Subject: Underwater glider, 1,000 m, about 40 a year

Hello,

We are a small firm that builds ocean instruments to order, mostly one at a time for a research group. Our customers now ask for an underwater glider: an unmanned craft that sinks and rises through the sea, travels forward on its wings as it does so, and reports by satellite when it surfaces. We expect to build 40 a year.

It works in salt water for weeks, down to 1,000 m. We will proof-test every hull at 12.5 MPa. One set of batteries should last 750 km, at 0.25 m/s or more over the ground in still water. Besides temperature, salinity and height above the bottom, it must carry up to 4 kg (in air) of the customer's own sensors. These come with 7/16-20 UNF underwater connectors.

Two people launch it from a small boat, so it may weigh 80 kg at most and span 1.6 m. With wings and antenna off it must fit a case of 2.5 x 0.55 x 0.35 m inside. Waves may put 40 N on a wing and 10 N on the antenna's tip. A recovery line stays on it, and hoisting loads that line with 650 N.

Our test supplies are 24 V, and no single drive may take more than 150 W. It must be possible to switch everything off from outside with the hull closed, and to change the batteries with hand tools.

A lost glider costs us a customer. If its main supply or its depth control fails, it must still come up and call.

We aim at 45,000 euros a glider for parts and assembly, without the customer's own sensors, and at no more than 20,000 euros for all tooling together. Processes and suppliers are up to you.

Kind regards

**Design reasoning**

**What the sea and the boat ask for**

At 1,000 m the pressure is 1,025 × 9.81 × 1,000 = 10 MPa; the proof test adds a quarter. The glider must float neutral, so mass and volume are one problem: every heavier piece needs more hull.

For speed I take ±0.5 L of volume change, which gives 0.5 × 1.025 × 9.81 = 5 N. On a 26° path 2.2 N of that drives it. With an assumed drag coefficient of 0.5 on a Ø220 hull, that means 0.48 m/s along the path, or about 0.4 m/s forward.

A dive to 1,000 m and back covers 2 × 1,000 / tan 26° = 4.1 km, so 750 km takes 183 dives.

**The main choices**

| Question | Chosen | Alternative, and why it loses |
|---|---|---|
| Changing volume | Pump moves oil between an inside reservoir and an outside bladder | A Ø60 piston against the sea needs 2,827 mm² × 10 MPa = 28 kN and 354 mm of stroke per litre |
| Hull | Three tubes on two joint rings | One 1,490 tube of the same 9 wall buckles at 2E/(1−ν²)·(t/D)³ = 12 MPa, below the proof pressure |
| Hull material | Aluminium | Steel of equal wall would triple some 22 kg of tube; titanium works against the cost aim |
| Steering | Rudder | Rolling the battery does little, as its cells lie in even rings round the axis |
| Energy | 119 lithium primary D cells, 5.6 kWh in 13.1 kg | Rechargeable cells of that mass hold about 3.3 kWh, and more cells would not float |
| Fairings | Rotomoulded | Injection moulds this size would break the tooling limit |

**Keeping 10 MPa out**

The tubes are Ø220 with a Ø202 bore. In the aft and mid tubes the Ø204 seal bore runs in 115 mm, and there the proof stress is highest: 2 × 12.5 × 110² / (110² − 102²) = 178 MPa, against 240 for 6061-T6. The 700 mm fore tube is the one most likely to buckle, so its seal bores are only 38 deep. The short-tube formula gives about 24 MPa elastic; after out-of-roundness I count on 15.

Each joint has two 3.53 O-rings, squeezed about 20 %, and eight M5 screws in blind holes outside the seal. The flat aft cap is 28 thick: 1.25 × 12.5 × (89/28)² = 158 MPa with a free edge, before its ports. A port can double that locally, past 240, so this must be worked out, and the cap thickened if need be, before the proof test.

**Moving a litre of oil**

The pump gives 0.1 mL a turn, so 10 MPa needs 10⁷ × 10⁻⁷ / 2π = 0.16 N m. A 24 V, 150 W motor gives 0.4 N m. At 3,090 rpm a full stroke of 1.01 L takes 196 s.

The reservoir piston has a Ø130 bore and works ±38 mm. It has 60 mm (0.80 L) of room inward, while the bladder holds 0.52 L at mid stroke. If the valve sticks open, the bladder lies empty on the cap before the piston stops, and the sea never loads the thin reservoir. Oil returns through a solenoid valve, drawn by the hull's vacuum of 0.25 bar. Shut valves hold the oil without power.

**Tilting and steering**

| Drive | Needed | Available |
|---|---|---|
| Battery slide, ±50 mm | 106 N with the hull on end | 2π × 0.65 N m × 0.3 / 2 mm = about 600 N, current-limited to suit the 608 bearings |
| Oil pump | 0.16 N m | 0.4 N m |
| Rudder, ±35° | under 0.1 N m (2.7 N on the fin at 0.5 m/s, lever 30 mm) | 2 N m |

The Tr12 x 2 screw has a lead angle of 3.3° and locks itself. With the centre of gravity about 4 mm under the centre of buoyancy, a 26° climb needs roughly 35 mm of battery travel, most of it to balance the full bladder in the tail. At the surface, battery forward and bladder full tip the nose down and lift the antenna.

The pack slides on a Ø30 beam. Four skids carry the beam's front end in the tube, so the front cap has nothing to find but the tube.

**Coming home after a fault**

A 1.0 kg drop weight gives back 0.87 kg in water. A valve stuck open costs 0.54 kg, which leaves 0.33 kg. A separate 12 V battery feeds the watchdog, the burn wire that frees the weight, and the beacon.

**Materials and processes at 40 a year**

| Pieces | Material | Process, and what it asks |
|---|---|---|
| Tubes, caps, rings, reservoir barrel, base and piston | 6061-T6 | Turned; tube bores honed |
| Valve block, rails, rudder bracket | 6061-T6 | Milled |
| Bulkheads, tail plate, reservoir cover | 6061-T6 | Laser-cut; registers, cell pockets and spring seat machined afterwards |
| Tray, socket panel | 5052-H32 | Laser-cut, bent |
| Nose, tail fairing | HDPE | Rotomoulded, 6 wall; laps bored, since no mould face forms the inside |
| Wings | Phenolic laminate | Routed from plate, no mould |
| Fin, antenna collar, radome | PA12 | Powder-printed, no mould |
| Antenna rod | Phenolic laminate | Sawn tube |
| Rudder stock, drop weight | Stainless 316 | Turned; stock ground |
| Bladder | NBR | Press-moulded |
| Skids | Acetal | Turned |

Bought: cells, motors, pump, valves, servo, lead screw, bearings, seals, sensors, modems, underwater connectors and the syntactic foam float.

**Wiring that parts where the hull parts**

The harness has a plug at the aft joint, two at the mid joint, one in the beam's end and one on the front plate. The plugs at the hull's joints have slack, so they are mated with the joint held open. Leads to the bow run inside the beam. The compass sits under the hull's crown, 90 mm from the cells.

**Building and opening it**

The valve block and reservoir go on the aft cap, then the bladder; the oil is filled and bled, and the aft tube slid on. The fixed battery and electronics follow with the mid tube, then the pitch drive and moving pack with the fore tube, trim and front cap. Tail, fairings, antenna and wings come last.

For new batteries the front cap and fore tube come off. With the plugs of beam and moving pack drawn and the screws undone, front plate, fore stop and moving pack slide forward. The fixed pack needs the wing rails and the mid tube off as well. The oil circuit stays closed.

**Check against the brief**

| Target | Verdict |
|---|---|
| 1,000 m, 12.5 MPa proof | To be tested. Valve block, face seals and the cap's oil ports also carry the oil's pressure: 10 MPa at depth, 12.5 in the proof test and up to 13 at the relief valve |
| 750 km | To be tested. Pumping at 50 % efficiency takes 1.0 kWh; over 833 h at 0.25 m/s, 5.5 W is left for the rest |
| 0.25 m/s | To be tested; estimate 0.4 |
| 4 kg of sensors | To be tested. With the bow trim out they may weigh 1.8 kg in water, so 4 kg must displace 2.15 L of the nose's free 2.5 L; denser sensors need foam. Centred some 140 mm ahead of that trim, they take about 23 mm of the battery's travel, leaving 27 of the 35 mm for a 26° climb; the flatter climb's speed must be worked out |
| Temperature, salinity, height | CTD and altimeter are fitted; the altimeter's echo through the 6 mm nose is to be tested |
| Weeks in salt water | Not shown. Paint, anodising and two zinc anodes are there; the anodes' life and contact with tubes and rings must be worked out |
| 7/16-20 UNF | Missed in part. One connector is there; further sensors must share it through a branched cable, which must be added and its power and data lines worked out |
| 80 kg | Met: 68.7 kg trimmed with oil and harness, about 71 kg with full payload |
| Span 1.6 m | Met, 1.40 m |
| Case | Met, 2.18 x 0.45 x 0.27 m in 2.5 x 0.55 x 0.35 |
| 40 N on a wing | Met: 40 × 567 mm at the rail gives 23 MPa on the flat middle alone, against some 100 for the laminate. The rail's M6 screws take about 1.9 kN, 94 MPa even if one carries it all, against 210 for the softest A4 steel |
| 10 N on the antenna | Met: 10 × 760 mm on the Ø22 rod gives 8 MPa, against the wing's 100 |
| 650 N on the line | Missed in part. A pull straight aft is met, with 155 N on each of four M3 on average, and about 340 N (68 of 210 MPa) on the worst if the line bears on one side of its shoulder; a sideways pull is to be tested. 650 N is less than the dry weight of 674 N, so a full lift needs a sling. Crews will lift by the line all the same, so line, socket and tail frame must be worked out and proof-loaded for the whole glider with payload, at any angle and with a lifting factor, which may add weight aft |
| 24 V, 150 W a drive | Met in steady running: the pump, the largest drive, takes about 103 W at 10 MPa and 50 % efficiency, and 134 W when its relief valve opens at 13 MPa. Starting isn't covered: the 10 A speed controller still needs its input limited to 150 W |
| Off from outside | Met by drawing two plugs under the tail. The switch plug cuts the main supply and every drive, but alone it would leave the 12 V emergency circuit live, so the release's plug beside it also loops the emergency battery's lead. That takes four poles there, and 22 of the 23 plain contacts in the aft joint's plug: 2 for the switch, 4 each for pump, release and rudder, 2 for the valve, and 6 for the sensors, which share a return. The switch has two poles, so neither plug fits the other's connector. The release's plug is drawn first and put back last: the pump may then start, but the watchdog can't burn the wire. Losing the release's plug would silence the beacon and keep the weight on, so the controller watches the 12 V, and surfaces and calls at once if it fails |
| Batteries with hand tools | Met for ready-wired packs; the hull's vacuum must be drawn again afterwards |
| Comes up and calls | To be tested. To surface, the 0.33 kg covers water 5 kg/m³ lighter, or a 0.32 L leak, not both. To call, the radome takes 0.19 kg of it, which leaves 2 kg/m³ or 0.14 L; more needs a heavier drop weight and a larger float |
| Cost and tooling | Not costed; quotes must be got before release. Aluminium hull, rotomoulded fairings, routed wings and printed tail pieces serve it |

The 4 mm of stability is small, so every glider is trimmed in a tank.

**Not yet safe to hoist**

The model that follows has none of the changes asked for above. The one for lifting, the pump's input limit, the sums for the cap's ports and the anodes, and the quotes hold up its release; a glider with a single added sensor can sail without the branched cable.

design.py (build123d, millimetres) builds the pieces and their assembly, and ends with product, the parts list, where each made piece names the folder of its shop programs. Its other words: bodies: what moves as one, the first standing still; joins: how the copies of a body hold; joints: a tree, each at 0 in the pose drawn; holds_by: the pair that keeps a setting, or hand, or load; stops: copies that meet at the end of a range; couples: gears, screws, belts and cables; followers: pushed along until they touch; springs: their two ends; cables: drawn only; order: each copy with the way it comes from, and how far; show: about six seconds of the product at work; stands: false if it is held, hung or bolted down; comes_out: pulls right out; in_place: wound, tied or threaded where it sits; yearly: how many are made in a year; spec: the ratings, loads, sizes and flows of such a product; drives: what moves each axis; tools: tool points with their payload; balances: it walks, flies, swims or balances; unit: two parts of one bought reducer or screw. Part 1 of 4:

FILE: design.py
"""Buoyancy-driven ocean glider for 1,000 m: oil engine, sliding battery, all-moving fin and rod antenna."""

import math
from typing import NamedTuple

from build123d import *


# Hull coordinates: x to port, y up, and the station s forward from the tail tip. Names that end in _AT are stations.
AXIS_HEIGHT = 380

# Pressure hull
HULL_R = 110
TUBE_BORE_R = 101  # honed round within 0.1, so that the tubes bear 15 MPa and more
SEAL_BORE_R = 102  # 204 H8
SPIGOT_R = SEAL_BORE_R - 0.04  # 204 f7
SCREW_BORE_R, SCREW_BORE_L = 103, 11  # the O-rings, 205.5 across, pass the screw holes untouched
PILOT_R = SCREW_BORE_R - 0.1
SPIGOT_L = 36  # its nose is guided in the seal bore before the first O-ring reaches the screw holes
LONG_BORE_L, SHORT_BORE_L = 115, SPIGOT_L + 2  # how far the seal bore runs in; the long fore tube keeps its full wall
SPIGOT_BORE_R, MOUTH_R = 89, 95
CORD, GROOVE_W, GROOVE_DEPTH = 3.53, 4.8, 2.8  # ISO 3601 groove for a 3.53 cord
GROOVES = (15, 22)  # from the shoulder
HULL_SEAL_BORE = 194  # stretched 2.3 % onto the root of its groove, and drawn so
JOINT_SCREWS, JOINT_SCREW_IN = 8, 7.5
NOTCH_D, NOTCH_IN, NOTCH_DEPTH = 18, 6, 3  # two pry notches in each shoulder
AFT_CAP_AT, FRONT_CAP_AT = 500, 1990  # the caps' shoulders
AFT_RING_AT, FORE_RING_AT = 930, 1280
BAND_W, RIB_W, RIB_BORE_R, RIB_SCREW_R = 20, 10, 78, 83.5
LIMBER_D = 6  # holes by which leaked water runs to the probe at the lower end of the hull
AFT_TUBE_L = AFT_RING_AT - BAND_W / 2 - AFT_CAP_AT
MID_TUBE_L = FORE_RING_AT - AFT_RING_AT - BAND_W
FORE_TUBE_L = FRONT_CAP_AT - FORE_RING_AT - BAND_W / 2
CAP_BAND, CAP_T = 10, 28
CAP_FACE_AT = AFT_CAP_AT - CAP_T
DOME_H, CROWN_T, CROWN_R = 76, 16, 50
CROWN_AT = FRONT_CAP_AT + DOME_H
PORT_D, PORT_PITCH = 11.11, 1.27  # 7/16-20 UNF, for underwater bulkhead connectors
CONNECTORS = {"rudder": (-61, -51), "release": (35, -72), "switch": (61, -51)}
COAX_PORT, VACUUM_PORT, PRESSURE_PORT = (-35, -72), (79, -26), (-79, -26)
CTD_PORT, ALTIMETER_PORT, PAYLOAD_PORT = (0, 26), (0, -24), (-33, 2)
PAYLOAD_SCREW_R = 42  # four M5 for a mission's own sensors
GLIDE_ANGLE, ALTIMETER_STUD, ALTIMETER_PIN = 26, 24, 12
AFT_ANODE, FRONT_ANODE = (0, -90), (33, 2)
AFT_PROBE, FORE_PROBE = (17, -79), (0, -91)  # lowest in the climb, and in the dive

SKIN = 6
LAP_R, TIP_BORE_R = 105.5, 26.5  # bored, since no mould face forms the inside; the thinnest wall still cleans up
SEAT_R = LAP_R - 0.2
TIP_R, TAPER_L = 28, 470
TAPER_ARC = (TAPER_L**2 + (HULL_R - TIP_R) ** 2) / (2 * (HULL_R - TIP_R))
TIP_AT, TAIL_END_AT, LAP = 8, AFT_CAP_AT - CAP_BAND, CAP_T - CAP_BAND
NOSE_L, NOSE_SKIRT = 180, 30  # 2.5 litres stay free in it for the payload
FAIRING_SCREWS = 6
VENT_AT, VENT_D = 378, 20
FINGER_HOLE_AT, FINGER_HOLE_D, FINGER_HOLE_ANGLE = CAP_FACE_AT - 36, 65, 308

# Wings
SPAN = 1400
WING_AT, ROOT_CHORD, TIP_CHORD, SWEEP = 1120, 155, 95, 16  # leading edge at the root
WING_T, WING_NOSE, WING_BEVEL, WING_EDGE = 8, 20, 40, 1.6  # section
RAIL_W, RAIL_H, RAIL_END_H, RAIL_OVERHANG, SLOT_FLOOR = 25, 23, 12, 16, 3
RAIL_CHAMFER = 0.5  # on the edges that a hand meets, and as a lead-in for the wing
SLOT_W = WING_T + 0.2
WING_L = SPAN / 2 - HULL_R - SLOT_FLOOR
WING_SCREW_IN, WING_SCREWS = 10, (-35, -70, -105)

# Fin and rudder drive
STOCK_AT = 325
FIN_TOP, FIN_ROOT_CHORD, FIN_TIP_CHORD, FIN_AHEAD, FIN_RAKE, FIN_GAP = 290, 130, 100, 35, 20, 3
FIN_THICKNESS = 0.16  # NACA 0016
STOCK_D, STOCK_FOOT, STOCK_L, FIN_PINS, FIN_PIN_L = 12, 55, 120, (125, 160), 18
BRACKET_W, SHELF_T, LOWER_SHELF, UPPER_SHELF, BRACKET_TOP = 40, 8, 30, 72, 90
SLEEVE_D, SLEEVE_L, SLEEVE_FOOT, SHAFT_PIN, SHAFT_PIN_L, STOCK_SCREW = 25, 30, 40.8, 8, 24, 22
SLEEVE_HEAD_D, SLEEVE_HEAD_Z, SLEEVE_FLAT, SLEEVE_FLAT_Z = 28, 13, 12, 12.5
CROSS_SCREW_D, CROSS_SCREW_L, CROSS_THREAD_L = 5, 20, 8  # a shoulder screw through sleeve and stock carries the torque and keeps the fin in
TILLER_Y, TILLER_D, STOP_PIN_D, STOP_PIN_R, RUDDER_RANGE = 46, 5, 6, 16.5, 35
STOP_PIN_ANGLE = RUDDER_RANGE + math.degrees(math.asin((TILLER_D + STOP_PIN_D) / 2 / STOP_PIN_R))
STOCK_BUSH_D = 14
SERVO_D, SERVO_L, SERVO_PILOT, SERVO_SCREW_R, SERVO_SHAFT_D, SERVO_SHAFT_L = 34, 78, 16, 22, 8, 24

# Antenna, from its root along its own axis
ANTENNA_AT, ANTENNA_RISE, ANTENNA_L = 10, 18, 900
SOCKET_D, SOCKET_L, SOCKET_FLANGE_D, SOCKET_FLANGE_T, SOCKET_SCREW_R, SOCKET_SPIGOT = 30, 140, 45, 6, 18.5, 20
ROD_D, ROD_WALL, ROD_LAP, LEAD_WAY_D = 22, 5, 60, 12
EYE_Z, SHOULDER_Z, SHOULDER_T = 18, 26, 4  # the handling line lies between the flange and this shoulder
COLLAR_D, COLLAR_FROM, COLLAR_L, COLLAR_SPIGOT = 27, 605, 95, 24
RADOME_D, BOND = 35, 0.2  # room for glue at printed pieces
RADOME_L = ANTENNA_L - COLLAR_FROM - COLLAR_L
LINE_D, LINE_RUN = 8, [(0, 110, 20), (0, 260, 70), (0, 459, 175)]  # handling line: across, down and along the antenna
COAX_D, COAX_THREAD, COAX_L, COAX_HEX_H, COAX_JOINT_AT = 11, 8, 26, 6, 100  # these plugs pass the lead way
ROD_L = COLLAR_FROM - SOCKET_L + 2 * ROD_LAP

# Tail frame and bladder
TAIL_PLATE_AT, TAIL_PLATE_T = 354, 8
BLADDER_Y, BLADDER_R, BLADDER_WALL, BLADDER_FOLD, BLADDER_CROWN = 20, 65, 2, 65, 38  # drawn at half stroke, with 0.52 litre
BEAD_R, BEAD_T, BEAD_SQUEEZE = 71, 3, 0.6
CLAMP_R, CLAMP_T, CLAMP_SCREW_R = 82, 10, 76
HOUSING_R, HOUSING_WALL, HOUSING_SEAT = 70, 3, 2
HOUSING_L = CAP_FACE_AT - CLAMP_T + HOUSING_SEAT - TAIL_PLATE_AT - TAIL_PLATE_T
STAY_D, BOOM_STAY_L, BOOM_STAY_R = 12, 60, 38
SPAR_D, SPAR_WALL, SPAR_HOLE_IN = 30, 3, 12  # the tube of boom and beam
HUB_D, HUB_L, FLANGE_T, FLANGE_LIP = 40, 24, 6, 2
BOOM_FLANGE_D, BEAM_FLANGE_D, BEAM_FLANGE_SCREW_R = 90, 60, 25
PLUG_D, PLUG_L, BOOM_AT = 50, 72, 50
FLOAT_D, FLOAT_L, FLOAT_CORNER = 135, 120, 20  # trims the glider level, and neutral in surface water at 68.7 kg with its oil and harness
BOOM_L = TAIL_PLATE_AT - BOOM_STAY_L - FLANGE_LIP - BOOM_AT

# Drop weight: 1.0 kg, 0.87 in water. The glider is trimmed neutral in surface water, and a valve that fails open costs 0.54 kg:
# 0.33 kg is left, which is 5 kg/m3 of lighter water, or nearly twice what the radome needs to stand clear
WEIGHT_AT, WEIGHT_D, WEIGHT_L, WEIGHT_TOP = 392, 48, 80, -80
WEIGHT_POCKET_D, WEIGHT_FLOOR = 18, 20
SEAT_W, SEAT_T = 48, 10
# The release goes in from below through the weight's hole, plug first, with the fairing on
RELEASE_D, RELEASE_FLANGE_D, RELEASE_FLANGE_T, RELEASE_SCREW_R, RELEASE_H = 18, 40, 4, 14, 12
LINK_FLATS, LINK_IN = 4, 6  # the link's hexagon stands in the release, and holds it while the weight is screwed on

# Buoyancy engine
ENGINE_Y = 8
BLOCK_W, BLOCK_H, BLOCK_T = 146, 46, 40
VALVE_X, OIL_PORT_X, TANK_PORT_X = 37, 62, 32  # relief valve and suction to port, solenoid valve and return to starboard
GALLERY_D, SIDE_GALLERY, NOSE_GALLERY = 7, 22, 8  # heights above the block's back
CAVITY_THREAD, CAVITY_CHAMBER, CAVITY_NOSE_D, CAVITY_DEPTH = 11, 19, 12, 32  # M20 x 1.5 cartridge cavity, from its spot face
MOUTH_SEAT_D, MOUTH_SEAT_ANGLE, NECK_D, NECK_L = 21.8, 15, 17.8, 3  # ISO 6149 seat for a 17.3 x 2.2 O-ring
NOSE_LEAD_L, NOSE_LEAD_ANGLE = 2, 20
CARTRIDGE_L, NOSE_SEAL, NOSE_GROOVE_D, NOSE_GROOVE_W = 25, 22.8, 9.3, 2.4
SPOT_FACE_D, BELL_PILOT = 30, 36
REGISTER, PILOT_L, PILOT_PLAY = 3, 2.5, 0.03  # bell, bearing housing, beam flanges and guide rod each stand in a bored H7 register
FACE_SEAL_D, FACE_SEAL_DEPTH = 12, 1.5
BELL_D, BELL_BORE, BELL_L, BELL_FLANGE, BELL_SCREW_R, FOOT_T = 38, 31, 79, 44, 24, 5
MOTOR_D, MOTOR_L, MOTOR_PILOT, MOTOR_SCREW_R = 40, 80, 16, 12
PUMP_L, COUPLING_L, COUPLING_SCREW_IN = 40, 30, 5
BLOCK_FACE_AT = AFT_CAP_AT + BLOCK_T
CARTRIDGE_AT = BLOCK_FACE_AT - REGISTER
PUMP_COUPLING_AT = CARTRIDGE_AT + PUMP_L + 2
PIPE_D, PIPE_WALL, PIPE_BEND_R, PIPE_BEND, PIPE_IN, FITTING_H, FILTER_H = 8, 1, 24, 30, 12, 24, 64
PIPE_BORE = PIPE_D - 2 * PIPE_WALL
ORIFICE_D = 1.5  # in the return: 4 mL/s at the surface, and 8 mL for a 50 ms pulse of the valve at 1,000 m
BLADDER_BLEED, TANK_BLEED = (0, 78), (0, 54)  # at the top of each room: the circuit is evacuated, filled and bled here
TANK_AT, TANK_R, TANK_BORE_R, TANK_ROD_R, TANK_FLAT = 736, 68, 65, 80, 72
BASE_R, BASE_T, BASE_SPIGOT, COVER_T, SPRING_SEAT = 88, 6, 10, 5, 2
CENTRING_R = MOUTH_R - 0.2
OIL_STROKE = 38  # each way: 0.5 litre
OIL_ROOM = 60  # 0.80 litre for the 0.52 in the bladder: that lies empty on the cap before the piston stops, so the sea never loads the tank
PISTON_L, PISTON_CROWN, PISTON_BOSS_H, PISTON_SEAL, PISTON_GUIDE, GUIDE_RING_W, GUIDE_RING_T = 44, 5, 7, 4, 30, 9.7, 1.5
SLIPPER_T, SLIPPER_GROOVE_W = 0.6, 4.2  # PTFE between the piston's O-ring and the bore: about 30 N of drag
BARREL_L = BASE_SPIGOT + OIL_STROKE + OIL_ROOM + PISTON_L
PISTON_AT = TANK_AT + BASE_T + BASE_SPIGOT + OIL_STROKE
COVER_AT = TANK_AT + BASE_T + BARREL_L
# The spring gives 93 to 185 N over the stroke and feeds the pump at 0.8 bar absolute; the hull's vacuum of 0.25 bar, 330 N, draws the oil back against it
TANK_SPRING_D, TANK_SPRING_WIRE, TANK_SPRING_COILS, TANK_SPRING_FREE = 54, 3.2, 6.5, 215
TANK_SPRING_L = COVER_AT + SPRING_SEAT - PISTON_AT - PISTON_CROWN
WEIGHT_SPRING_D, WEIGHT_SPRING_WIRE = 16, 1.5
DRIVER_Y = -38

# Batteries: sleeved sticks of D cells
STICK_D, CELL_L, STICK_END, POCKET_D, POCKET = 34.4, 62, 5, 35, 5  # cells of 33.4 x 61.6 with straps and sleeve; each end holds tabs, fuse and cap
SPACER_D, SPACER_BORE = 10, 6  # the tie rods' nuts, at 2.5 N m, draw the plates onto these tubes
PAD_D, PAD_BORE, PAD_T, PAD_FITTED = 34, 20, 3, 2  # a foam ring at each end holds a stick by its rim with some 40 N, and takes up 1 of length either way
STICK_IN = POCKET - PAD_FITTED
PACK_AT, PACK_R, PACK_PLATE_T, PACK_CELLS, PITCH_TRAVEL = 1673, 99, 10, 4, 50
PACK_L = PACK_CELLS * CELL_L + 2 * (STICK_END + PACK_PLATE_T - STICK_IN)
PACK_SPACER_L = PACK_L - 2 * PACK_PLATE_T
PACK_AFT, PACK_FORE = PACK_AT - PACK_L / 2, PACK_AT + PACK_L / 2
INNER_STICK_R, OUTER_STICK_R, CHANNEL_R, BAY_STICK_R = 41.5, 80.5, 57, 69.5
BAY_CELLS, BULKHEAD_T, BULKHEAD_R = 5, 8, SPIGOT_BORE_R - 0.2
BAY_AT = AFT_RING_AT + RIB_W / 2
BAY_L = BAY_CELLS * CELL_L + 2 * (STICK_END + BULKHEAD_T - STICK_IN)
BAY_SPACER_L = BAY_L - 2 * BULKHEAD_T
BAY_FACE_AT = BAY_AT + BULKHEAD_T
BAY_RODS = [(-42, -16), (42, -16), (0, -46)]

# Pitch drive
DRIVE_AT = FORE_RING_AT + RIB_W / 2
DRIVE_FACE_AT = DRIVE_AT + BULKHEAD_T
FRONT_PLATE_AT, FRONT_PLATE_T, FRONT_PLATE_R = 1930, 6, 97  # it rides in the tube on its skids, clear of the front cap
FRONT_FACE_AT = FRONT_PLATE_AT + FRONT_PLATE_T
SKID_D, SKID_L, SKID_PLAY = 24, 15, 0.3  # the tube's radius shrinks by 0.16 at depth
GUIDE_BUSH_BORE, GUIDE_PILOT = 10, 8
GUIDE_D = GUIDE_BUSH_BORE - 0.2  # ground; it only stops the roll, and its 0.18 of play in the pressed bushes leaves the guiding to the beam
GUIDE_AT, GUIDE_L = DRIVE_FACE_AT - REGISTER, FRONT_PLATE_AT - DRIVE_FACE_AT + 2 * REGISTER
BEAM_L, BEAM_END_AT, BEAM_PILOT = FRONT_PLATE_AT - DRIVE_FACE_AT - 2 * FLANGE_LIP, FRONT_PLATE_AT - FLANGE_LIP, 28
HOLDER_D, HOLDER_L = 25, 8  # for a socket in the beam's fore end, over which front plate and pack slide off
GEAR_PILOT, GEAR_SCREW_R = 22, 14  # face of a 36 mm planetary gear motor
CASE_D, CASE_BORE, CASE_L, CASE_FLANGE, CASE_SCREW_R, CASE_PILOT = 44, 36, 62, 48, 27, 40
BEARING_D, BEARING_W = 22, 7  # 608
RETAINER_T, RETAINER_SCREW_R, SHOULDER_BORE = 3, 16.5, 18
BEARINGS_AT = DRIVE_FACE_AT + CASE_L - 2 * BEARING_W
SCREW_LEAD, SCREW_L, NUT_SCREW_R, NUT_FLANGE_T = 2, 270, 15, 7
STOP_W, STOP_L, SWITCH_Y, SWITCH_BACK, SWITCH_HOLES = 18, 16, 19, 5.6, 9.5
END_SCREW_L, END_SCREW_OUT = 25, 2.5  # set so that the switch trips just before the pack meets it
AFT_STOP_AT, FORE_STOP_AT = PACK_AFT - PITCH_TRAVEL - END_SCREW_OUT, PACK_FORE + PITCH_TRAVEL + END_SCREW_OUT
DOG_D, DOG_L = 3.5, 2.5  # the point of each block's screw stands in a hole of the guide rod
GAUGE_PORT, GAUGE_L = (0, -63), 190

# Trim: 220 g plates in the bow, and 29 g discs on a port and a starboard stud at each end, which set mass, pitch and roll apart
TRIM_T, TRIM_DISC_D, TRIM_DISC_T, TRIM_STUD_L, TRIM_STUD_BACK = 6, 40, 3, 80, 7
TRIM_HOLES, TAIL_STUDS = [(-30, -60), (30, -60)], [(-38, -62), (38, -62)]
TRIM_TURN = 11  # to port, against the guide rod and the valves, so that it floats upright
BOW_STUDS = [tuple(Vector(hole).rotate(Axis.Z, TRIM_TURN))[:2] for hole in TRIM_HOLES]
TRIM_WEIGHTS, BOW_DISCS, TAIL_DISCS = 8, 1, 1

# Electronics
TRAY_Y, TRAY_W, TRAY_T, TRAY_BEND_R, TRAY_LIP = -8, 148, 2, 2, 14
TRAY_L = BAY_SPACER_L  # its thin tabs give way to the spacers
TRAY_AT = BAY_AT + BAY_L / 2
TAB_X, TAB_W, TAB_H, TAB_HOLE, TAB_NECK = 45, 26, 22, 14, 8
STANDOFF_L, BOARD_T, BOARD_W, BOARD_HOLE_D, BOARD_HOLE_IN, BOARD_CORNER = 8, 1.6, 120, 3.2, 5, 3
BOARD_Y = TRAY_Y + TRAY_T + STANDOFF_L
POWER_AT, POWER_L, CONTROL_AT, CONTROL_L = 1048, 90, 1140, 80
MODULES = {"Satellite modem": (-46, 976), "Beacon": (2, 974), "Radio modem": (43, 1211), "Emergency battery": (-30, 1211)}  # x, station
MODULE_HOLES, MODULE_H, OIL_GAUGE_H, RESERVE_H = 26, 13, 26, 20
COMPASS_AT, COMPASS_Y, COMPASS_W = 1030, 80, 36  # under the hull's crown: 90 from the cells, 120 and more from spring, motors and emergency battery
# The harness parts at each joint: on the socket panel, twice on the drive plate, in the beam's end, and on the front plate
TRUNK_SOCKET, BAY_SOCKET, POWER_SOCKET, BOW_SOCKET = (0, 52), (-48, 38), (48, 38), (0, 56)
DSUB_W, DSUB_H, DSUB_HOLES, DSUB_BODY_W, DSUB_BODY_H = 67, 15.4, 61.1, 54, 13  # D-sub shell 5, IEC 60807
DSUB_POST, DSUB_BACK, DSUB_EAR, HOOD_H, HOOD_L = 7, 10, 3, 18, 30
HARNESS_STUD_D, HARNESS_STUD_L, HARNESS_FLANGE_T, HARNESS_THREAD, HARNESS_PLUG_L = 18, 14, 3, 16, 42
# Sockets, as x and station from the middle of their board
POWER_SOCKETS = {"rudder": (-39, -35), "release": (-23, -35), "valve": (-10, -35), "pump": (13, -35), "switch": (42, -35), "fixed pack": (51, -6),
                 "moving pack": (42, 20), "emergency": (-53, -14), "beacon": (-53, 22), "fore bay": (-28, 36), "link": (26, 36)}
CONTROL_SOCKETS = {"pressure": (-42, -31), "oil gauge": (-29, -31), "aft leak": (-17, -31), "compass": (-3, -31), "link": (26, -31),
                   "radio": (38, 31), "fore bay": (0, 31), "modem": (-40, 31)}

PLUS_X, MINUS_X, PLUS_Y, MINUS_Y, PLUS_Z, MINUS_Z = (1, 0, 0), (-1, 0, 0), (0, 1, 0), (0, -1, 0), (0, 0, 1), (0, 0, -1)
STANDING, HANGING = (Align.CENTER, Align.CENTER, Align.MIN), (Align.CENTER, Align.CENTER, Align.MAX)
COARSE = {2: 0.4, 3: 0.5, 4: 0.7, 5: 0.8, 6: 1}
CLEARANCE = {3: 3.4, 4: 4.5, 5: 5.5, 6: 6.6}
SUNK = 0.3  # countersunk heads lie this far under the surface


# ---------------------------------------------------------------- features that many pieces share


class Drilling(NamedTuple):
    """A hole from its mouth along a direction. With a pitch it is tapped to its depth; fit means reamed."""

    at: tuple
    along: tuple
    d: float
    depth: float
    pitch: float = 0
    sink: float = 0
    fit: bool = False
    blind: bool = False

    @property
    def drill_d(self):
        return round(self.d - self.pitch, 1)

    @property
    def drill_depth(self):
        return self.depth + 2 * self.pitch * self.blind


def polar(radius, count, first=45):
    angles = [math.radians(first + k * 360 / count) for k in range(count)]
    return [(radius * math.cos(a), radius * math.sin(a)) for a in angles]


def around(centre, points):
    return [(centre[0] + x, centre[1] + y) for x, y in points]


def on_face(points, z, along=MINUS_Z):
    return [((x, y, z), along) for x, y in points]


def radial(radius, z, count, first=0):
    return [((radius * x, radius * y, z), (-x, -y, 0)) for x, y in polar(1, count, first)]


def plain(mouths, d, depth, **kind):
    return [Drilling(at, along, d, depth, **kind) for at, along in mouths]


def tapped(mouths, d, depth, pitch=0, blind=True):
    return plain(mouths, d, depth, pitch=pitch or COARSE[d], blind=blind)


def clear(mouths, screw, depth):
    return plain(mouths, CLEARANCE[screw], depth)


def countersunk(mouths, screw, depth, sunk=SUNK):
    return plain(mouths, CLEARANCE[screw], depth, sink=2.24 * screw + 2 * sunk)


def drill(*groups):
    """Cuts groups of like holes into the part being built."""
    for group in groups:
        hole = group[0]
        r, core = hole.d / 2, hole.drill_d / 2
        wall = [(hole.sink / 2 + 1.5, -1.5), (r, hole.sink / 2 - r)] if hole.sink else [(r, 0)]
        wall.append((r, hole.depth))
        if hole.pitch and hole.blind:
            wall += [(core, hole.depth), (core, hole.drill_depth)]
        point = hole.drill_depth + 0.6 * core * hole.blind
        with Locations(*[Plane(origin=h.at, z_dir=h.along, x_dir=None if h.along[2] else PLUS_Z) for h in group]):
            add(turned([(0, wall[0][1]), *wall, (0, point)]), mode=Mode.SUBTRACT)


def sketch(path, plane=Plane.XY):
    """A closed outline. A point with a third number is reached by an arc of that radius, anticlockwise if positive."""
    with BuildSketch(plane) as outline:
        with BuildLine():
            for a, b in zip([path[-1], *path], path):
                if len(b) == 3:
                    RadiusArc(a[:2], b[:2], -b[2])
                elif math.dist(a[:2], b) > 1e-6:
                    Line(a[:2], b)
        make_face()
    return outline.sketch


def section(path):
    """Half the section of a round piece, as (radius, z)."""
    return sketch(path, Plane.XZ)


def turned(path):
    with BuildPart() as body:
        revolve(section(path), Axis.Z)
    return body.part


def backwards(path):
    points = [p[:2] for p in reversed(path)]
    arcs = [(), *[tuple(-r for r in p[2:]) for p in reversed(path[1:])]]
    return [(*p, *arc) for p, arc in zip(points, arcs)]


def flipped(path, about=0):
    """The path mirrored in z, in the same order."""
    return [(p[0], 2 * about - p[1], *[-r for r in p[2:]]) for p in path]


def shifted(path, z):
    return [(p[0], p[1] + z, *p[2:]) for p in path]


def rounded(corners):
    """The path round a polygon of (x, y, corner radius)."""
    path = []
    for before, (x, y, r), after in zip([corners[-1], *corners], corners, [*corners[1:], corners[0]]):
        corner = Vector(x, y)
        back, on = (Vector(before[:2]) - corner).normalized(), (Vector(after[:2]) - corner).normalized()
        run = r / math.tan(math.acos(back.dot(on)) / 2)
        start, end = corner + back * run, corner + on * run
        path += [(start.X, start.Y), (end.X, end.Y, math.copysign(r, on.cross(back).Z))] if r else [(x, y)]
    return path


def rectangle(x0, y0, x1, y1, r=0):
    return rounded([(x0, y0, r), (x1, y0, r), (x1, y1, r), (x0, y1, r)])


def square(side, r):
    return rectangle(-side / 2, -side / 2, side / 2, side / 2, r)


def oblong(width, height, r=0):
    return rectangle(-width / 2, -height / 2, width / 2, height / 2, r)


def pilot(d, tip=-PILOT_L, root=0):
    """A spigot with its lead-in, for a register of diameter d."""
    r = (d - PILOT_PLAY) / 2
    return [(r - 0.4, tip), (r, tip + 0.4), (r, root)]


def groove(root_r, z, width=GROOVE_W):
    revolve(section(rectangle(root_r, z, root_r + 5, z + width)), Axis.Z, mode=Mode.SUBTRACT)


def hexagon(flats, z, height, mode=Mode.ADD):
    extrude(sketch(polar(flats / math.sqrt(3), 6, 0), Plane.XY.offset(z)), amount=height, dir=PLUS_Z, mode=mode)


def slab(path, thickness, z=0, mode=Mode.ADD):
    extrude(sketch(path, Plane.XY.offset(z)), amount=thickness, dir=PLUS_Z, mode=mode)


def recess(points, d, top, depth):
    with Locations(*[(x, y, top) for x, y in points]):
        Cylinder(d / 2, depth, align=HANGING, mode=Mode.SUBTRACT)


# ---------------------------------------------------------------- pressure hull

TUBE_MOUTH = [(SCREW_BORE_R + 0.5, 0), (SCREW_BORE_R, 1.4), (SCREW_BORE_R, SCREW_BORE_L), (SEAL_BORE_R, SCREW_BORE_L + 2.8)]  # 20 degree lead-ins
TUBE_EDGE = [(HULL_R - 0.4, 0), (HULL_R, 0.4)]
SPIGOT = [(PILOT_R, 0), (PILOT_R, SCREW_BORE_L), (SPIGOT_R, SCREW_BORE_L + 1.5), (SPIGOT_R, SPIGOT_L - 2), (SPIGOT_R - 0.7, SPIGOT_L)]
SPIGOT_MOUTH = [(MOUTH_R + 3, SPIGOT_L), (MOUTH_R, SPIGOT_L - 8), (MOUTH_R, 19), (SPIGOT_BORE_R, 13)]
GROOVE_R = SEAL_BORE_R - GROOVE_DEPTH
NOTCHES = polar(HULL_R - NOTCH_IN + NOTCH_D / 2, 2, 135)
LIMBERS = polar(RIB_SCREW_R, 12, 255)[:2]


def joint_mouths(radius, *heights):
    return [m for z in heights for m in radial(radius, z, JOINT_SCREWS, 180 / JOINT_SCREWS)]


def tube_holes(length):
    return countersunk(joint_mouths(HULL_R, JOINT_SCREW_IN, length - JOINT_SCREW_IN), 5, 9)


def spigot_holes(*heights):
    return tapped(joint_mouths(PILOT_R, *heights), 5, 8.5)  # blind, outside the seal line


def seat_holes(z):
    return tapped(radial(SEAT_R, z, FAIRING_SCREWS), 4, 9.5)


def limber_holes(top, depth):
    return plain(on_face(LIMBERS, top), LIMBER_D, depth)


def tube_mouth(bored):
    return [*TUBE_MOUTH, (SEAL_BORE_R, bored), (TUBE_BORE_R, bored + 4)]


def hull_tube(length, bored):
    end = backwards(tube_mouth(bored)) + TUBE_EDGE
    with BuildPart() as tube:
        revolve(section(end + backwards(flipped(end, length / 2))), Axis.Z)
        drill(tube_holes(length))
    return tube.part


def make_aft_tube():
    return hull_tube(AFT_TUBE_L, LONG_BORE_L)


def make_mid_tube():
    return hull_tube(MID_TUBE_L, LONG_BORE_L)


def make_fore_tube():
    return hull_tube(FORE_TUBE_L, SHORT_BORE_L)


RIB_SCREWS = polar(RIB_SCREW_R, 4)
RING_OUTSIDE = [(HULL_R, BAND_W / 2), *shifted(SPIGOT, BAND_W / 2)]
RING_INSIDE = [*shifted(SPIGOT_MOUTH, BAND_W / 2), (SPIGOT_BORE_R, RIB_W / 2), (RIB_BORE_R + 0.5, RIB_W / 2), (RIB_BORE_R, RIB_W / 2 - 0.5)]
RING_JOINT_HOLES = spigot_holes(BAND_W / 2 + JOINT_SCREW_IN, -BAND_W / 2 - JOINT_SCREW_IN)
RING_RAIL_HOLES = tapped(radial(HULL_R, 0, 2), 6, 15)
RING_RIB_HOLES = tapped(on_face(RIB_SCREWS, RIB_W / 2), 4, RIB_W, blind=False)
RING_LIMBER_HOLES = limber_holes(RIB_W / 2, RIB_W)


def make_joint_ring():
    half = RING_OUTSIDE + RING_INSIDE
    with BuildPart() as ring:
        revolve(section(half + backwards(flipped(half))), Axis.Z)
        for z in GROOVES:
            groove(GROOVE_R, BAND_W / 2 + z)
            groove(GROOVE_R, -BAND_W / 2 - z - GROOVE_W)
        for top in (BAND_W / 2, NOTCH_DEPTH - BAND_W / 2):
            recess(NOTCHES, NOTCH_D, top, NOTCH_DEPTH)
        drill(RING_JOINT_HOLES, RING_RAIL_HOLES, RING_RIB_HOLES, RING_LIMBER_HOLES)
    return ring.part


CAP_RIM = [(SEAT_R - 1, -CAP_T), (SEAT_R, 1 - CAP_T), (SEAT_R, -CAP_BAND), (HULL_R, -CAP_BAND), (HULL_R, 0)]
AFT_CAP_INSIDE = [*SPIGOT_MOUTH, (SPIGOT_BORE_R, 0), (0, 0)]
CLAMP_SCREWS = around((0, BLADDER_Y), polar(CLAMP_SCREW_R, 4, 0))
TAIL_RODS = around((0, BLADDER_Y), polar(CLAMP_SCREW_R, 4))
TANK_RODS = polar(TANK_ROD_R, 3, 30)
BLOCK_SCREWS = [(x, y) for x in (-51, 51) for y in (-17, 17)]
OIL_OUT, OIL_BACK = (0, ENGINE_Y), (-VALVE_X, ENGINE_Y)
AFT_CAP_WET_HOLES = [
    tapped(on_face(CLAMP_SCREWS + TAIL_RODS + [AFT_ANODE], -CAP_T, PLUS_Z), 5, 11.5),
    tapped(on_face([*CONNECTORS.values(), COAX_PORT], -CAP_T, PLUS_Z), PORT_D, CAP_T, PORT_PITCH, blind=False),
    tapped(on_face([VACUUM_PORT, PRESSURE_PORT, OIL_OUT, OIL_BACK], -CAP_T, PLUS_Z), 10, 14, 1),
    plain(on_face([VACUUM_PORT, PRESSURE_PORT, OIL_OUT, OIL_BACK], -CAP_T, PLUS_Z), 5, CAP_T),
]
AFT_CAP_DRY_HOLES = [
    tapped(on_face(TANK_RODS, 0), 6, 12),
    tapped(on_face(around(OIL_OUT, BLOCK_SCREWS), 0), 5, 11.5),
    tapped(on_face([AFT_PROBE], 0), 3, 7),
    tapped(on_face([BLADDER_BLEED], 0), 10, 10, 1),
    plain(on_face([BLADDER_BLEED], -CAP_T, PLUS_Z), 2, CAP_T - 12),
]
AFT_CAP_RIM_HOLES = [spigot_holes(JOINT_SCREW_IN), seat_holes(-CAP_BAND - LAP / 2)]


def make_aft_cap():
    with BuildPart() as cap:
        revolve(section([(0, -CAP_T), *CAP_RIM, *SPIGOT, *AFT_CAP_INSIDE]), Axis.Z)
        for z in GROOVES:
            groove(GROOVE_R, z)
        recess(NOTCHES, NOTCH_D, 0, NOTCH_DEPTH)
        drill(*AFT_CAP_WET_HOLES, *AFT_CAP_DRY_HOLES, *AFT_CAP_RIM_HOLES)
    return cap.part


DOME_OUTSIDE = [(CROWN_R, -DOME_H), (SEAT_R - 6, -CAP_T, 90)]
DOME_INSIDE = [*SPIGOT_MOUTH, (SPIGOT_BORE_R, -24), (CROWN_R + 2, CROWN_T - DOME_H, -80), (0, CROWN_T - DOME_H)]
FRONT_CAP_WET_HOLES = [
    tapped(on_face([CTD_PORT, (-PAYLOAD_PORT[0], PAYLOAD_PORT[1])], -DOME_H, PLUS_Z), PORT_D, CROWN_T, PORT_PITCH, blind=False),
    plain(on_face([ALTIMETER_PORT], -DOME_H, PLUS_Z), 11.2, CROWN_T),
    plain(on_face(around(ALTIMETER_PORT, [(0, -ALTIMETER_PIN)]), -DOME_H, PLUS_Z), 3.2, 5, blind=True),
    tapped(on_face([(-FRONT_ANODE[0], FRONT_ANODE[1]), *polar(PAYLOAD_SCREW_R, 4)], -DOME_H, PLUS_Z), 5, 9.5),
]


def make_front_cap():
    with BuildPart() as cap:
        revolve(section([(0, -DOME_H), *DOME_OUTSIDE, *CAP_RIM, *SPIGOT, *DOME_INSIDE]), Axis.Z)
        for z in GROOVES:
            groove(GROOVE_R, z)
        recess(NOTCHES, NOTCH_D, 0, NOTCH_DEPTH)
        drill(*FRONT_CAP_WET_HOLES, *AFT_CAP_RIM_HOLES)
    return cap.part


# ---------------------------------------------------------------- fairings


def tail_r(s, under=0):
    return HULL_R - TAPER_ARC + math.sqrt((TAPER_ARC - under) ** 2 - (TAPER_L - s) ** 2)


ANTENNA_PLANE = Plane(Pos(0, 0, ANTENNA_AT) * Rot(ANTENNA_RISE - 180, 0, 0))
TAIL_OUTSIDE = [(tail_r(TIP_AT), TIP_AT), (HULL_R, TAPER_L, TAPER_ARC), (HULL_R, TAIL_END_AT)]
LAP_BORE = [(LAP_R + 0.5, 0), (LAP_R, 0.5), (LAP_R, LAP + 1), (LAP_R - 3, LAP + 4)]  # from the rim
TAIL_LAP_BORE = flipped(LAP_BORE, TAIL_END_AT / 2)
TIP_BORE = [(TIP_BORE_R, TIP_AT), (TIP_BORE_R, TIP_AT + 10)]
NOSE_HOLES = [
    countersunk(radial(HULL_R, LAP / 2, FAIRING_SCREWS), 4, SKIN + 1),
    plain(on_face([CTD_PORT], NOSE_L), 14, 18),  # round the CTD's intake
    plain(radial(HULL_R, 40, 6, 30)[3:], 8, 15),  # drains
    plain(radial(HULL_R, LAP + 7, 1, 90), 6, SKIN + 2),  # lets the air out
]
TAIL_HOLES = [
    countersunk(radial(HULL_R, TAIL_END_AT - LAP / 2, FAIRING_SCREWS), 4, SKIN + 1),
    plain(radial(HULL_R, STOCK_AT, 1, 90), STOCK_D + 4, 18),  # round the stock
    plain(radial(HULL_R, VENT_AT, 1, 90), VENT_D, 14),  # lets the air out ahead of the fin
    plain(radial(HULL_R, WEIGHT_AT, 1, 270), WEIGHT_D + 5, 20),
    plain(radial(HULL_R, FINGER_HOLE_AT, 1, FINGER_HOLE_ANGLE), FINGER_HOLE_D, 20),  # for the fingers, to the plugs of switch and release
    plain([m for s in (90, 170, 250) for m in radial(tail_r(s) + 3, s, 1, 270)], 8, 14),  # drains
    plain([((90, SLEEVE_FOOT + STOCK_SCREW, STOCK_AT), MINUS_X)], 12, 28),  # for the stock's cross screw and its key
]


def nose_outline(under=0, skirt=0):
    """Half the nose's section, so far under its skin, with its skirt drawn on by so much."""
    with BuildSketch(Plane.XZ) as outline:
        with Locations((0, NOSE_SKIRT)):
            Ellipse(HULL_R - under, NOSE_L - NOSE_SKIRT - under)
            Rectangle(2 * HULL_R, NOSE_L, align=Align.MIN, mode=Mode.INTERSECT)
            Rectangle(HULL_R - under, NOSE_SKIRT + skirt, align=(Align.MIN, Align.MAX))
    return outline.sketch


def bore(path):
    revolve(section([(0, path[0][1]), *path, (0, path[-1][1])]), Axis.Z, mode=Mode.SUBTRACT)


def make_nose():
    with BuildPart() as nose:
        revolve(nose_outline(), Axis.Z)
        revolve(nose_outline(SKIN), Axis.Z, mode=Mode.SUBTRACT)
        bore(LAP_BORE)
        drill(*NOSE_HOLES)
    return nose.part


def make_tail_fairing():
    inside = [(HULL_R - SKIN, TAIL_END_AT), (HULL_R - SKIN, TAPER_L), (tail_r(TIP_AT, SKIN), TIP_AT, SKIN - TAPER_ARC)]
    with BuildPart() as fairing:
        revolve(section(TAIL_OUTSIDE + inside), Axis.Z)
        bore(TAIL_LAP_BORE)
        bore(TIP_BORE)
        drill(*TAIL_HOLES)
    return fairing.part


# ---------------------------------------------------------------- wings and fin

TIP_SETBACK = WING_L * math.tan(math.radians(SWEEP))
WING_HOLES = clear(on_face([(WING_SCREW_IN, y) for y in WING_SCREWS], WING_T / 2), 6, WING_T)


def flank_arc(run):
    """Radius of the arc that leaves the wing's flat and reaches its edge after run."""
    drop = (WING_T - WING_EDGE) / 2
    return (run**2 + drop**2) / (2 * drop)


def wing_section(x, lead, chord):
    top, edge, trail = WING_T / 2, WING_EDGE / 2, lead - chord
    upper = [(lead, edge), (lead - WING_NOSE, top, flank_arc(WING_NOSE)), (trail + WING_BEVEL, top), (trail, edge, flank_arc(WING_BEVEL))]
    return sketch(upper + backwards(flipped(upper)), Plane.YZ.offset(x))


def make_wing():
    with BuildPart() as wing:
        loft([wing_section(0, 0, ROOT_CHORD), wing_section(WING_L, -TIP_SETBACK, TIP_CHORD)], ruled=True)
        drill(WING_HOLES)
    return wing.part


RAIL_FEET = (AFT_RING_AT - WING_AT, FORE_RING_AT - WING_AT)
RAIL_ENDS = (RAIL_FEET[0] - RAIL_OVERHANG, RAIL_FEET[1] + RAIL_OVERHANG)
SLOT_ENDS = (-ROOT_CHORD - 8, 4)
RAIL_OUTLINE = rounded([(-1, RAIL_ENDS[0], 0), (RAIL_END_H, RAIL_ENDS[0], 8), (RAIL_END_H, RAIL_FEET[0] + 11, 8), (RAIL_H, SLOT_ENDS[0] - 2, 8),
                        (RAIL_H, SLOT_ENDS[1] + 8, 40), (RAIL_END_H, SLOT_ENDS[1] + 60, 40), (RAIL_END_H, RAIL_ENDS[1], 8), (-1, RAIL_ENDS[1], 0)])
RAIL_FOOT_HOLES = countersunk([((RAIL_END_H, y, 0), MINUS_X) for y in RAIL_FEET], 6, RAIL_END_H + 1)


def rail_wing_holes(hand):
    """Countersunk in the upper cheek and tapped in the lower; hand is 1 to starboard and -1 to port."""
    points, down = [(SLOT_FLOOR + WING_SCREW_IN, y) for y in WING_SCREWS], (0, 0, -hand)
    return [countersunk(on_face(points, hand * RAIL_W / 2, down), 6, RAIL_W / 2, sunk=0), tapped(on_face(points, hand * RAIL_W / 2, down), 6, RAIL_W, blind=False)]


def make_starboard_rail():
    with BuildPart() as rail:
        slab(RAIL_OUTLINE, RAIL_W, -RAIL_W / 2)
        with Locations((-HULL_R, 0, 0)):
            Cylinder(HULL_R, 2 * MID_TUBE_L, rotation=(90, 0, 0), mode=Mode.SUBTRACT)  # saddle
        chamfer(rail.edges().filter_by(Plane.XY).filter_by_position(Axis.X, 0, RAIL_H + 1), RAIL_CHAMFER)
        with BuildSketch(Plane.YZ.offset(SLOT_FLOOR)):
            with Locations((sum(SLOT_ENDS) / 2, 0)):
                SlotOverall(SLOT_ENDS[1] - SLOT_ENDS[0], SLOT_W)
        extrude(amount=RAIL_H, mode=Mode.SUBTRACT)
        with BuildSketch(Plane.YZ.offset(RAIL_H)):
            with Locations((sum(SLOT_ENDS) / 2, 0)):
                SlotOverall(SLOT_ENDS[1] - SLOT_ENDS[0] + 2 * RAIL_CHAMFER, SLOT_W + 2 * RAIL_CHAMFER)
        extrude(amount=-2 * RAIL_CHAMFER, taper=45, mode=Mode.SUBTRACT)  # lead-in
        drill(RAIL_FOOT_HOLES, *rail_wing_holes(1))
    return rail.part


def make_port_rail():
    starboard = make_starboard_rail()
    with BuildPart() as rail:
        mirror(starboard, about=Plane.XY)
    return rail.part


FIN_PIN_HOLES = plain([((STOCK_D, 0, z), MINUS_X) for z in FIN_PINS], 3, 2 * STOCK_D)


def fin_section(z, lead, chord):
    shares = [(1 - math.cos(k * math.pi / 12)) / 2 for k in range(1, 13)]
    naca = [5 * FIN_THICKNESS * (0.2969 * math.sqrt(u) - 0.126 * u - 0.3516 * u**2 + 0.2843 * u**3 - 0.1036 * u**4) for u in shares]
    flank = [(chord * t + 0.7 * u, lead + chord * u) for u, t in zip(shares, naca)]  # the trailing edge is 1.4 thick
    with BuildSketch(Plane.XY.offset(z)) as foil:
        with BuildLine():
            Spline(*reversed(flank), (0, lead), *[(-x, y) for x, y in flank])
            Line((-flank[-1][0], flank[-1][1]), flank[-1])
        make_face()
    return foil.sketch


def make_fin():
    """z is the stock's axis, from the hull's axis; y points aft."""
    root = tail_r(STOCK_AT + FIN_AHEAD - FIN_ROOT_CHORD)
    skin = [(-50, 0), (110, 0), (110, tail_r(STOCK_AT - 110) + FIN_GAP), (-50, tail_r(STOCK_AT + 50) + FIN_GAP, TAPER_ARC)]
    with BuildPart() as fin:
        loft([fin_section(root, -FIN_AHEAD, FIN_ROOT_CHORD), fin_section(FIN_TOP, -FIN_AHEAD - FIN_RAKE, FIN_TIP_CHORD)], ruled=True)
        extrude(sketch(skin, Plane.YZ), amount=15, both=True, mode=Mode.SUBTRACT)
        Cylinder(STOCK_D / 2 + 0.15, STOCK_FOOT + STOCK_L + 1, align=STANDING, mode=Mode.SUBTRACT)
        drill(FIN_PIN_HOLES)
    return fin.part


# ---------------------------------------------------------------- rudder drive

STOCK_R = STOCK_D / 2 - 0.05  # 0.11 of play in the pressed acetal bushes, and 0.09 once they have soaked
STOCK_OUTSIDE = [(STOCK_R - 0.5, 0), (STOCK_R, 0.5), (STOCK_R, STOCK_L - 0.5), (STOCK_R - 0.5, STOCK_L)]
STOCK_HOLES = plain([((STOCK_R, 0, z - STOCK_FOOT), MINUS_X) for z in FIN_PINS], 3, STOCK_D)
STOCK_CROSS_HOLE = plain([((STOCK_R, 0, SLEEVE_FOOT + STOCK_SCREW - STOCK_FOOT), MINUS_X)], CROSS_SCREW_D, STOCK_D, fit=True)


def make_rudder_stock():
    with BuildPart() as stock:
        revolve(section([(0, 0), *STOCK_OUTSIDE, (0, STOCK_L)]), Axis.Z)
        drill(STOCK_HOLES, STOCK_CROSS_HOLE)
    return stock.part


def chamfered(r, z0, z1, size=0.5):
    """A diameter with a chamfer at each end; a negative size opens a bore."""
    return [(r - size, z0), (r, z0 + abs(size)), (r, z1 - abs(size)), (r - size, z1)]


SLEEVE_STEP = STOCK_FOOT - SLEEVE_FOOT
SLEEVE_OUTSIDE = [(SLEEVE_D / 2 - 0.5, 0), (SLEEVE_D / 2, 0.5), (SLEEVE_D / 2, SLEEVE_HEAD_Z), *chamfered(SLEEVE_HEAD_D / 2, SLEEVE_HEAD_Z, SLEEVE_L)]
SHAFT_SEAT = [(SERVO_SHAFT_D / 2 + 0.4, 0), (SERVO_SHAFT_D / 2, 0.4), (SERVO_SHAFT_D / 2, SLEEVE_STEP)]
STOCK_SEAT = [(STOCK_D / 2 + 0.4, SLEEVE_L), (STOCK_D / 2, SLEEVE_L - 0.4), (STOCK_D / 2, SLEEVE_STEP), (SERVO_SHAFT_D / 2, SLEEVE_STEP)]
SLEEVE_CROSS_HOLE = plain([((SLEEVE_FLAT, 0, STOCK_SCREW), MINUS_X)], CROSS_SCREW_D, CROSS_SCREW_L + 1, fit=True, blind=True)
SLEEVE_THREAD = tapped([((-SLEEVE_HEAD_D / 2, 0, STOCK_SCREW), PLUS_X)], 4, 6, blind=False)
SHAFT_PIN_HOLE = plain([((SLEEVE_D / 2, 0, SHAFT_PIN), MINUS_X)], 3, SLEEVE_D)
TILLER_HOLE = plain([((0, -SLEEVE_D / 2, TILLER_Y - SLEEVE_FOOT), PLUS_Y)], TILLER_D, 10, fit=True)


def make_rudder_sleeve():
    with BuildPart() as sleeve:
        revolve(section(SLEEVE_OUTSIDE + STOCK_SEAT + backwards(SHAFT_SEAT)), Axis.Z)
        slab(rectangle(SLEEVE_FLAT, -SLEEVE_D, SLEEVE_D, SLEEVE_D), SLEEVE_L, SLEEVE_FLAT_Z, Mode.SUBTRACT)
        drill(SLEEVE_CROSS_HOLE, SLEEVE_THREAD, SHAFT_PIN_HOLE, TILLER_HOLE)
    return sleeve.part


BRACKET_BACK = STOCK_AT - TAIL_PLATE_AT
BRACKET_SIDE = rounded([(BRACKET_BACK, LOWER_SHELF, 0), (21, LOWER_SHELF, 0), (21, LOWER_SHELF + SHELF_T, 0), (BRACKET_BACK + SHELF_T, LOWER_SHELF + SHELF_T, 7.5),
                        (BRACKET_BACK + SHELF_T, UPPER_SHELF, 7.5), (13, UPPER_SHELF, 0), (13, BRACKET_TOP, 3), (BRACKET_BACK, BRACKET_TOP, 0)])
BRACKET_SCREWS = [(x, y) for x in (-13, 13) for y in (48, 62)]
SERVO_SCREWS = polar(SERVO_SCREW_R, 4)
STOP_PINS = [polar(STOP_PIN_R, 1, 270 + way * STOP_PIN_ANGLE)[0] for way in (-1, 1)]
BRACKET_SHELF_HOLES = [
    plain(on_face([(0, 0)], LOWER_SHELF, PLUS_Z), SERVO_PILOT, SHELF_T, fit=True),
    plain(on_face([(0, 0)], UPPER_SHELF, PLUS_Z), STOCK_BUSH_D, BRACKET_TOP - UPPER_SHELF, fit=True),
    plain(on_face(STOP_PINS, LOWER_SHELF, PLUS_Z), STOP_PIN_D, SHELF_T, fit=True),
    tapped(on_face(SERVO_SCREWS, LOWER_SHELF, PLUS_Z), 3, SHELF_T + 1, blind=False),
]

BRACKET_BACK_HOLES = tapped([((x, BRACKET_BACK, z), PLUS_Y) for x, z in BRACKET_SCREWS], 5, SHELF_T, blind=False)


def make_rudder_bracket():
    """z is the stock's axis, from the hull's axis; y points aft."""
    with BuildPart() as bracket:
        extrude(sketch(BRACKET_SIDE, Plane.YZ), amount=BRACKET_W / 2, both=True)
        drill(*BRACKET_SHELF_HOLES, BRACKET_BACK_HOLES)
    return bracket.part


# ---------------------------------------------------------------- tail frame, bladder and drop weight

SEAT_SCREWS = [(x, WEIGHT_TOP + SEAT_T / 2) for x in (-14, 14)]
BOOM_STAYS = polar(BOOM_STAY_R, 4)
TAIL_PLATE_SIDE = [(SEAT_W / 2, WEIGHT_TOP - 3, 9), (48, -73, 9), (62, BLADDER_Y - 62, 9), (60, BLADDER_Y + 60, 7)]
TAIL_PLATE_OUTLINE = rounded(TAIL_PLATE_SIDE + [(-x, y, r) for x, y, r in reversed(TAIL_PLATE_SIDE)])
TAIL_PLATE_WINDOWS = [([(0, 0)], 52), ([(-41, 50), (41, 50), (0, -58)], 24)]
TAIL_STUD_HOLES = tapped(on_face(TAIL_STUDS, TAIL_PLATE_T), 6, TAIL_PLATE_T, blind=False)
TAIL_PLATE_HOLES = [clear(on_face(TAIL_RODS + BRACKET_SCREWS + SEAT_SCREWS, TAIL_PLATE_T), 5, TAIL_PLATE_T), clear(on_face(BOOM_STAYS, TAIL_PLATE_T), 6, TAIL_PLATE_T), TAIL_STUD_HOLES]


def make_tail_plate():
    with BuildPart() as plate:
        slab(TAIL_PLATE_OUTLINE, TAIL_PLATE_T)
        for points, d in TAIL_PLATE_WINDOWS:
            recess(points, d, TAIL_PLATE_T, TAIL_PLATE_T)
        drill(*TAIL_PLATE_HOLES)
    return plate.part


STAY_THREAD, TANK_STAY_L = 14, TANK_AT - AFT_CAP_AT


def stay_holes(length):
    return tapped([((0, 0, 0), PLUS_Z), ((0, 0, length), MINUS_Z)], 6, STAY_THREAD)


def stay(length):
    with BuildPart() as rod:
        Cylinder(STAY_D / 2, length, align=STANDING)
        chamfer(rod.edges().filter_by(GeomType.CIRCLE), 0.5)
        drill(stay_holes(length))
    return rod.part


def make_boom_stay():
    return stay(BOOM_STAY_L)


def make_tank_stay():
    return stay(TANK_STAY_L)


SPAR_SEAT_R, BEAM_SEAT_R, BEAM_D = SPAR_D / 2 + 0.1, SPAR_D / 2, SPAR_D - 0.1  # the boom is glued; the beam is ground for its bushes and seats
HUB_HOLES = tapped(radial(HUB_D / 2, FLANGE_LIP + SPAR_HOLE_IN, 2), 5, 6, blind=False)
BOOM_FLANGE_HOLES = clear(on_face(BOOM_STAYS, FLANGE_T), 6, FLANGE_T)
BEAM_FLANGE_SCREWS = polar(BEAM_FLANGE_SCREW_R, 4)
BEAM_FLANGE_HOLES = clear(on_face(BEAM_FLANGE_SCREWS, FLANGE_T), 4, FLANGE_T)


def flange_outside(d):
    return [*chamfered(d / 2, 0, FLANGE_T), (HUB_D / 2, FLANGE_T), (HUB_D / 2, HUB_L - 0.5), (HUB_D / 2 - 0.5, HUB_L)]


def flange_inside(seat_r):
    return [(seat_r + 0.5, HUB_L), (seat_r, HUB_L - 0.5), (seat_r, FLANGE_LIP), (SPAR_D / 2 - SPAR_WALL, FLANGE_LIP), (SPAR_D / 2 - SPAR_WALL, 0)]


def make_boom_flange():
    with BuildPart() as flange:
        revolve(section(flange_outside(BOOM_FLANGE_D) + flange_inside(SPAR_SEAT_R)), Axis.Z)
        drill(BOOM_FLANGE_HOLES, HUB_HOLES)
    return flange.part


LEAD_MOUTH = [(SPAR_D / 2 - SPAR_WALL + 0.8, -PILOT_L), (SPAR_D / 2 - SPAR_WALL, 1.5 - PILOT_L)]  # no sharp edge where the leads enter the beam


def make_beam_flange():
    foot = backwards(LEAD_MOUTH) + pilot(BEAM_PILOT)
    with BuildPart() as flange:
        revolve(section(foot + flange_outside(BEAM_FLANGE_D) + flange_inside(BEAM_SEAT_R)[:-1]), Axis.Z)
        drill(BEAM_FLANGE_HOLES, HUB_HOLES)
    return flange.part


def spar_holes(length):
    return plain(radial(SPAR_D / 2, SPAR_HOLE_IN, 2) + radial(SPAR_D / 2, length - SPAR_HOLE_IN, 2), 5.3, SPAR_WALL + 1)


def make_boom():
    with BuildPart() as boom:
        Cylinder(SPAR_D / 2, BOOM_L, align=STANDING)
        Hole(SPAR_D / 2 - SPAR_WALL)
        drill(spar_holes(BOOM_L))
    return boom.part


BEAM_LEAD_IN = [(BEAM_D / 2 - 0.7, 0), (BEAM_D / 2, 2)]
HOLDER_SEAT = [(HOLDER_D / 2 + 0.3, 0), (HOLDER_D / 2, 0.3), (HOLDER_D / 2, HOLDER_L), (SPAR_D / 2 - SPAR_WALL, HOLDER_L)]
HOLDER_R = HOLDER_D / 2 - 0.04
HOLDER_OUTSIDE = [(HOLDER_R, 0), (HOLDER_R, HOLDER_L - 0.5), (HOLDER_R - 0.5, HOLDER_L)]


def make_beam():
    """Both ends are alike."""
    end = backwards(HOLDER_SEAT) + BEAM_LEAD_IN
    with BuildPart() as beam:
        revolve(section(end + backwards(flipped(end, BEAM_L / 2))), Axis.Z)
        drill(spar_holes(BEAM_L))
    return beam.part


def make_socket_holder():
    with BuildPart() as holder:
        revolve(section([(0, 0), *HOLDER_OUTSIDE, (0, HOLDER_L)]), Axis.Z)
        Hole(HARNESS_STUD_D / 2)  # M18 x 0.75
    return holder.part


def on_antenna_face(points):
    return [(tuple(ANTENNA_PLANE.from_local_coords(p)), tuple(-ANTENNA_PLANE.z_dir)) for p in points]


SOCKET_SCREWS = polar(SOCKET_SCREW_R, 4)
PLUG_INSIDE = [(SPAR_SEAT_R + 0.5, PLUG_L), (SPAR_SEAT_R, PLUG_L - 0.5), (SPAR_SEAT_R, BOOM_AT), (SPAR_D / 2 - SPAR_WALL, BOOM_AT)]
PLUG_OUTSIDE = [(PLUG_D / 2, 0), (PLUG_D / 2, PLUG_L - 0.5), (PLUG_D / 2 - 0.5, PLUG_L)]
PLUG_WAY = plain(on_face([(0, 0)], PLUG_L), SPAR_D - 2 * SPAR_WALL, 38, blind=True)
PLUG_FACE_HOLES = [plain(on_antenna_face([(0, 0)]), SOCKET_SPIGOT, SOCKET_SPIGOT + 6, blind=True), tapped(on_antenna_face(SOCKET_SCREWS), 3, 7)]
PLUG_SIDE_HOLES = tapped(radial(PLUG_D / 2, BOOM_AT + SPAR_HOLE_IN, 2), 5, 11, blind=False)


def make_tail_plug():
    with BuildPart() as plug:
        revolve(section([(0, 0), *PLUG_OUTSIDE, *PLUG_INSIDE, (0, BOOM_AT)]), Axis.Z)
        split(bisect_by=ANTENNA_PLANE, keep=Keep.BOTTOM)
        drill(PLUG_WAY, *PLUG_FACE_HOLES, PLUG_SIDE_HOLES)
    return plug.part


FOLD_R = 5
BLADDER_WET_SIDE = [(BEAD_R, 0), (BEAD_R, BEAD_T), (BLADDER_R, BEAD_T), (BLADDER_R - 1, BLADDER_FOLD), (BLADDER_R - 1 - FOLD_R, BLADDER_FOLD + FOLD_R, FOLD_R),
                    (BLADDER_R - 1 - 2 * FOLD_R, BLADDER_FOLD, FOLD_R), (BLADDER_R - 2 - 2 * FOLD_R, BLADDER_CROWN + FOLD_R),
                    (BLADDER_R - 2 - 3 * FOLD_R, BLADDER_CROWN, -FOLD_R), (0, BLADDER_CROWN)]
BLADDER_OIL_SIDE = [(0, BLADDER_CROWN - BLADDER_WALL), (BLADDER_R - 2 - 3 * FOLD_R, BLADDER_CROWN - BLADDER_WALL),
                    (BLADDER_R - 2 - 2 * FOLD_R + BLADDER_WALL, BLADDER_CROWN + FOLD_R, FOLD_R + BLADDER_WALL), (BLADDER_R - 1 - 2 * FOLD_R + BLADDER_WALL, BLADDER_FOLD),
                    (BLADDER_R - 1 - FOLD_R, BLADDER_FOLD + FOLD_R - BLADDER_WALL, BLADDER_WALL - FOLD_R), (BLADDER_R - 1 - BLADDER_WALL, BLADDER_FOLD, BLADDER_WALL - FOLD_R),
                    (BLADDER_R - BLADDER_WALL, 0)]


def make_bladder():
    """A rolling cup: its crown travels out 46 for half a litre; going in, it lands on the cap and the fold is drawn flat."""
    with BuildPart() as bladder:
        revolve(section(BLADDER_WET_SIDE + BLADDER_OIL_SIDE), Axis.Z)
    return bladder.part


CLAMP_BORE_R = BLADDER_R + 0.5
CLAMP_OUTSIDE = chamfered(CLAMP_R, 0, CLAMP_T)
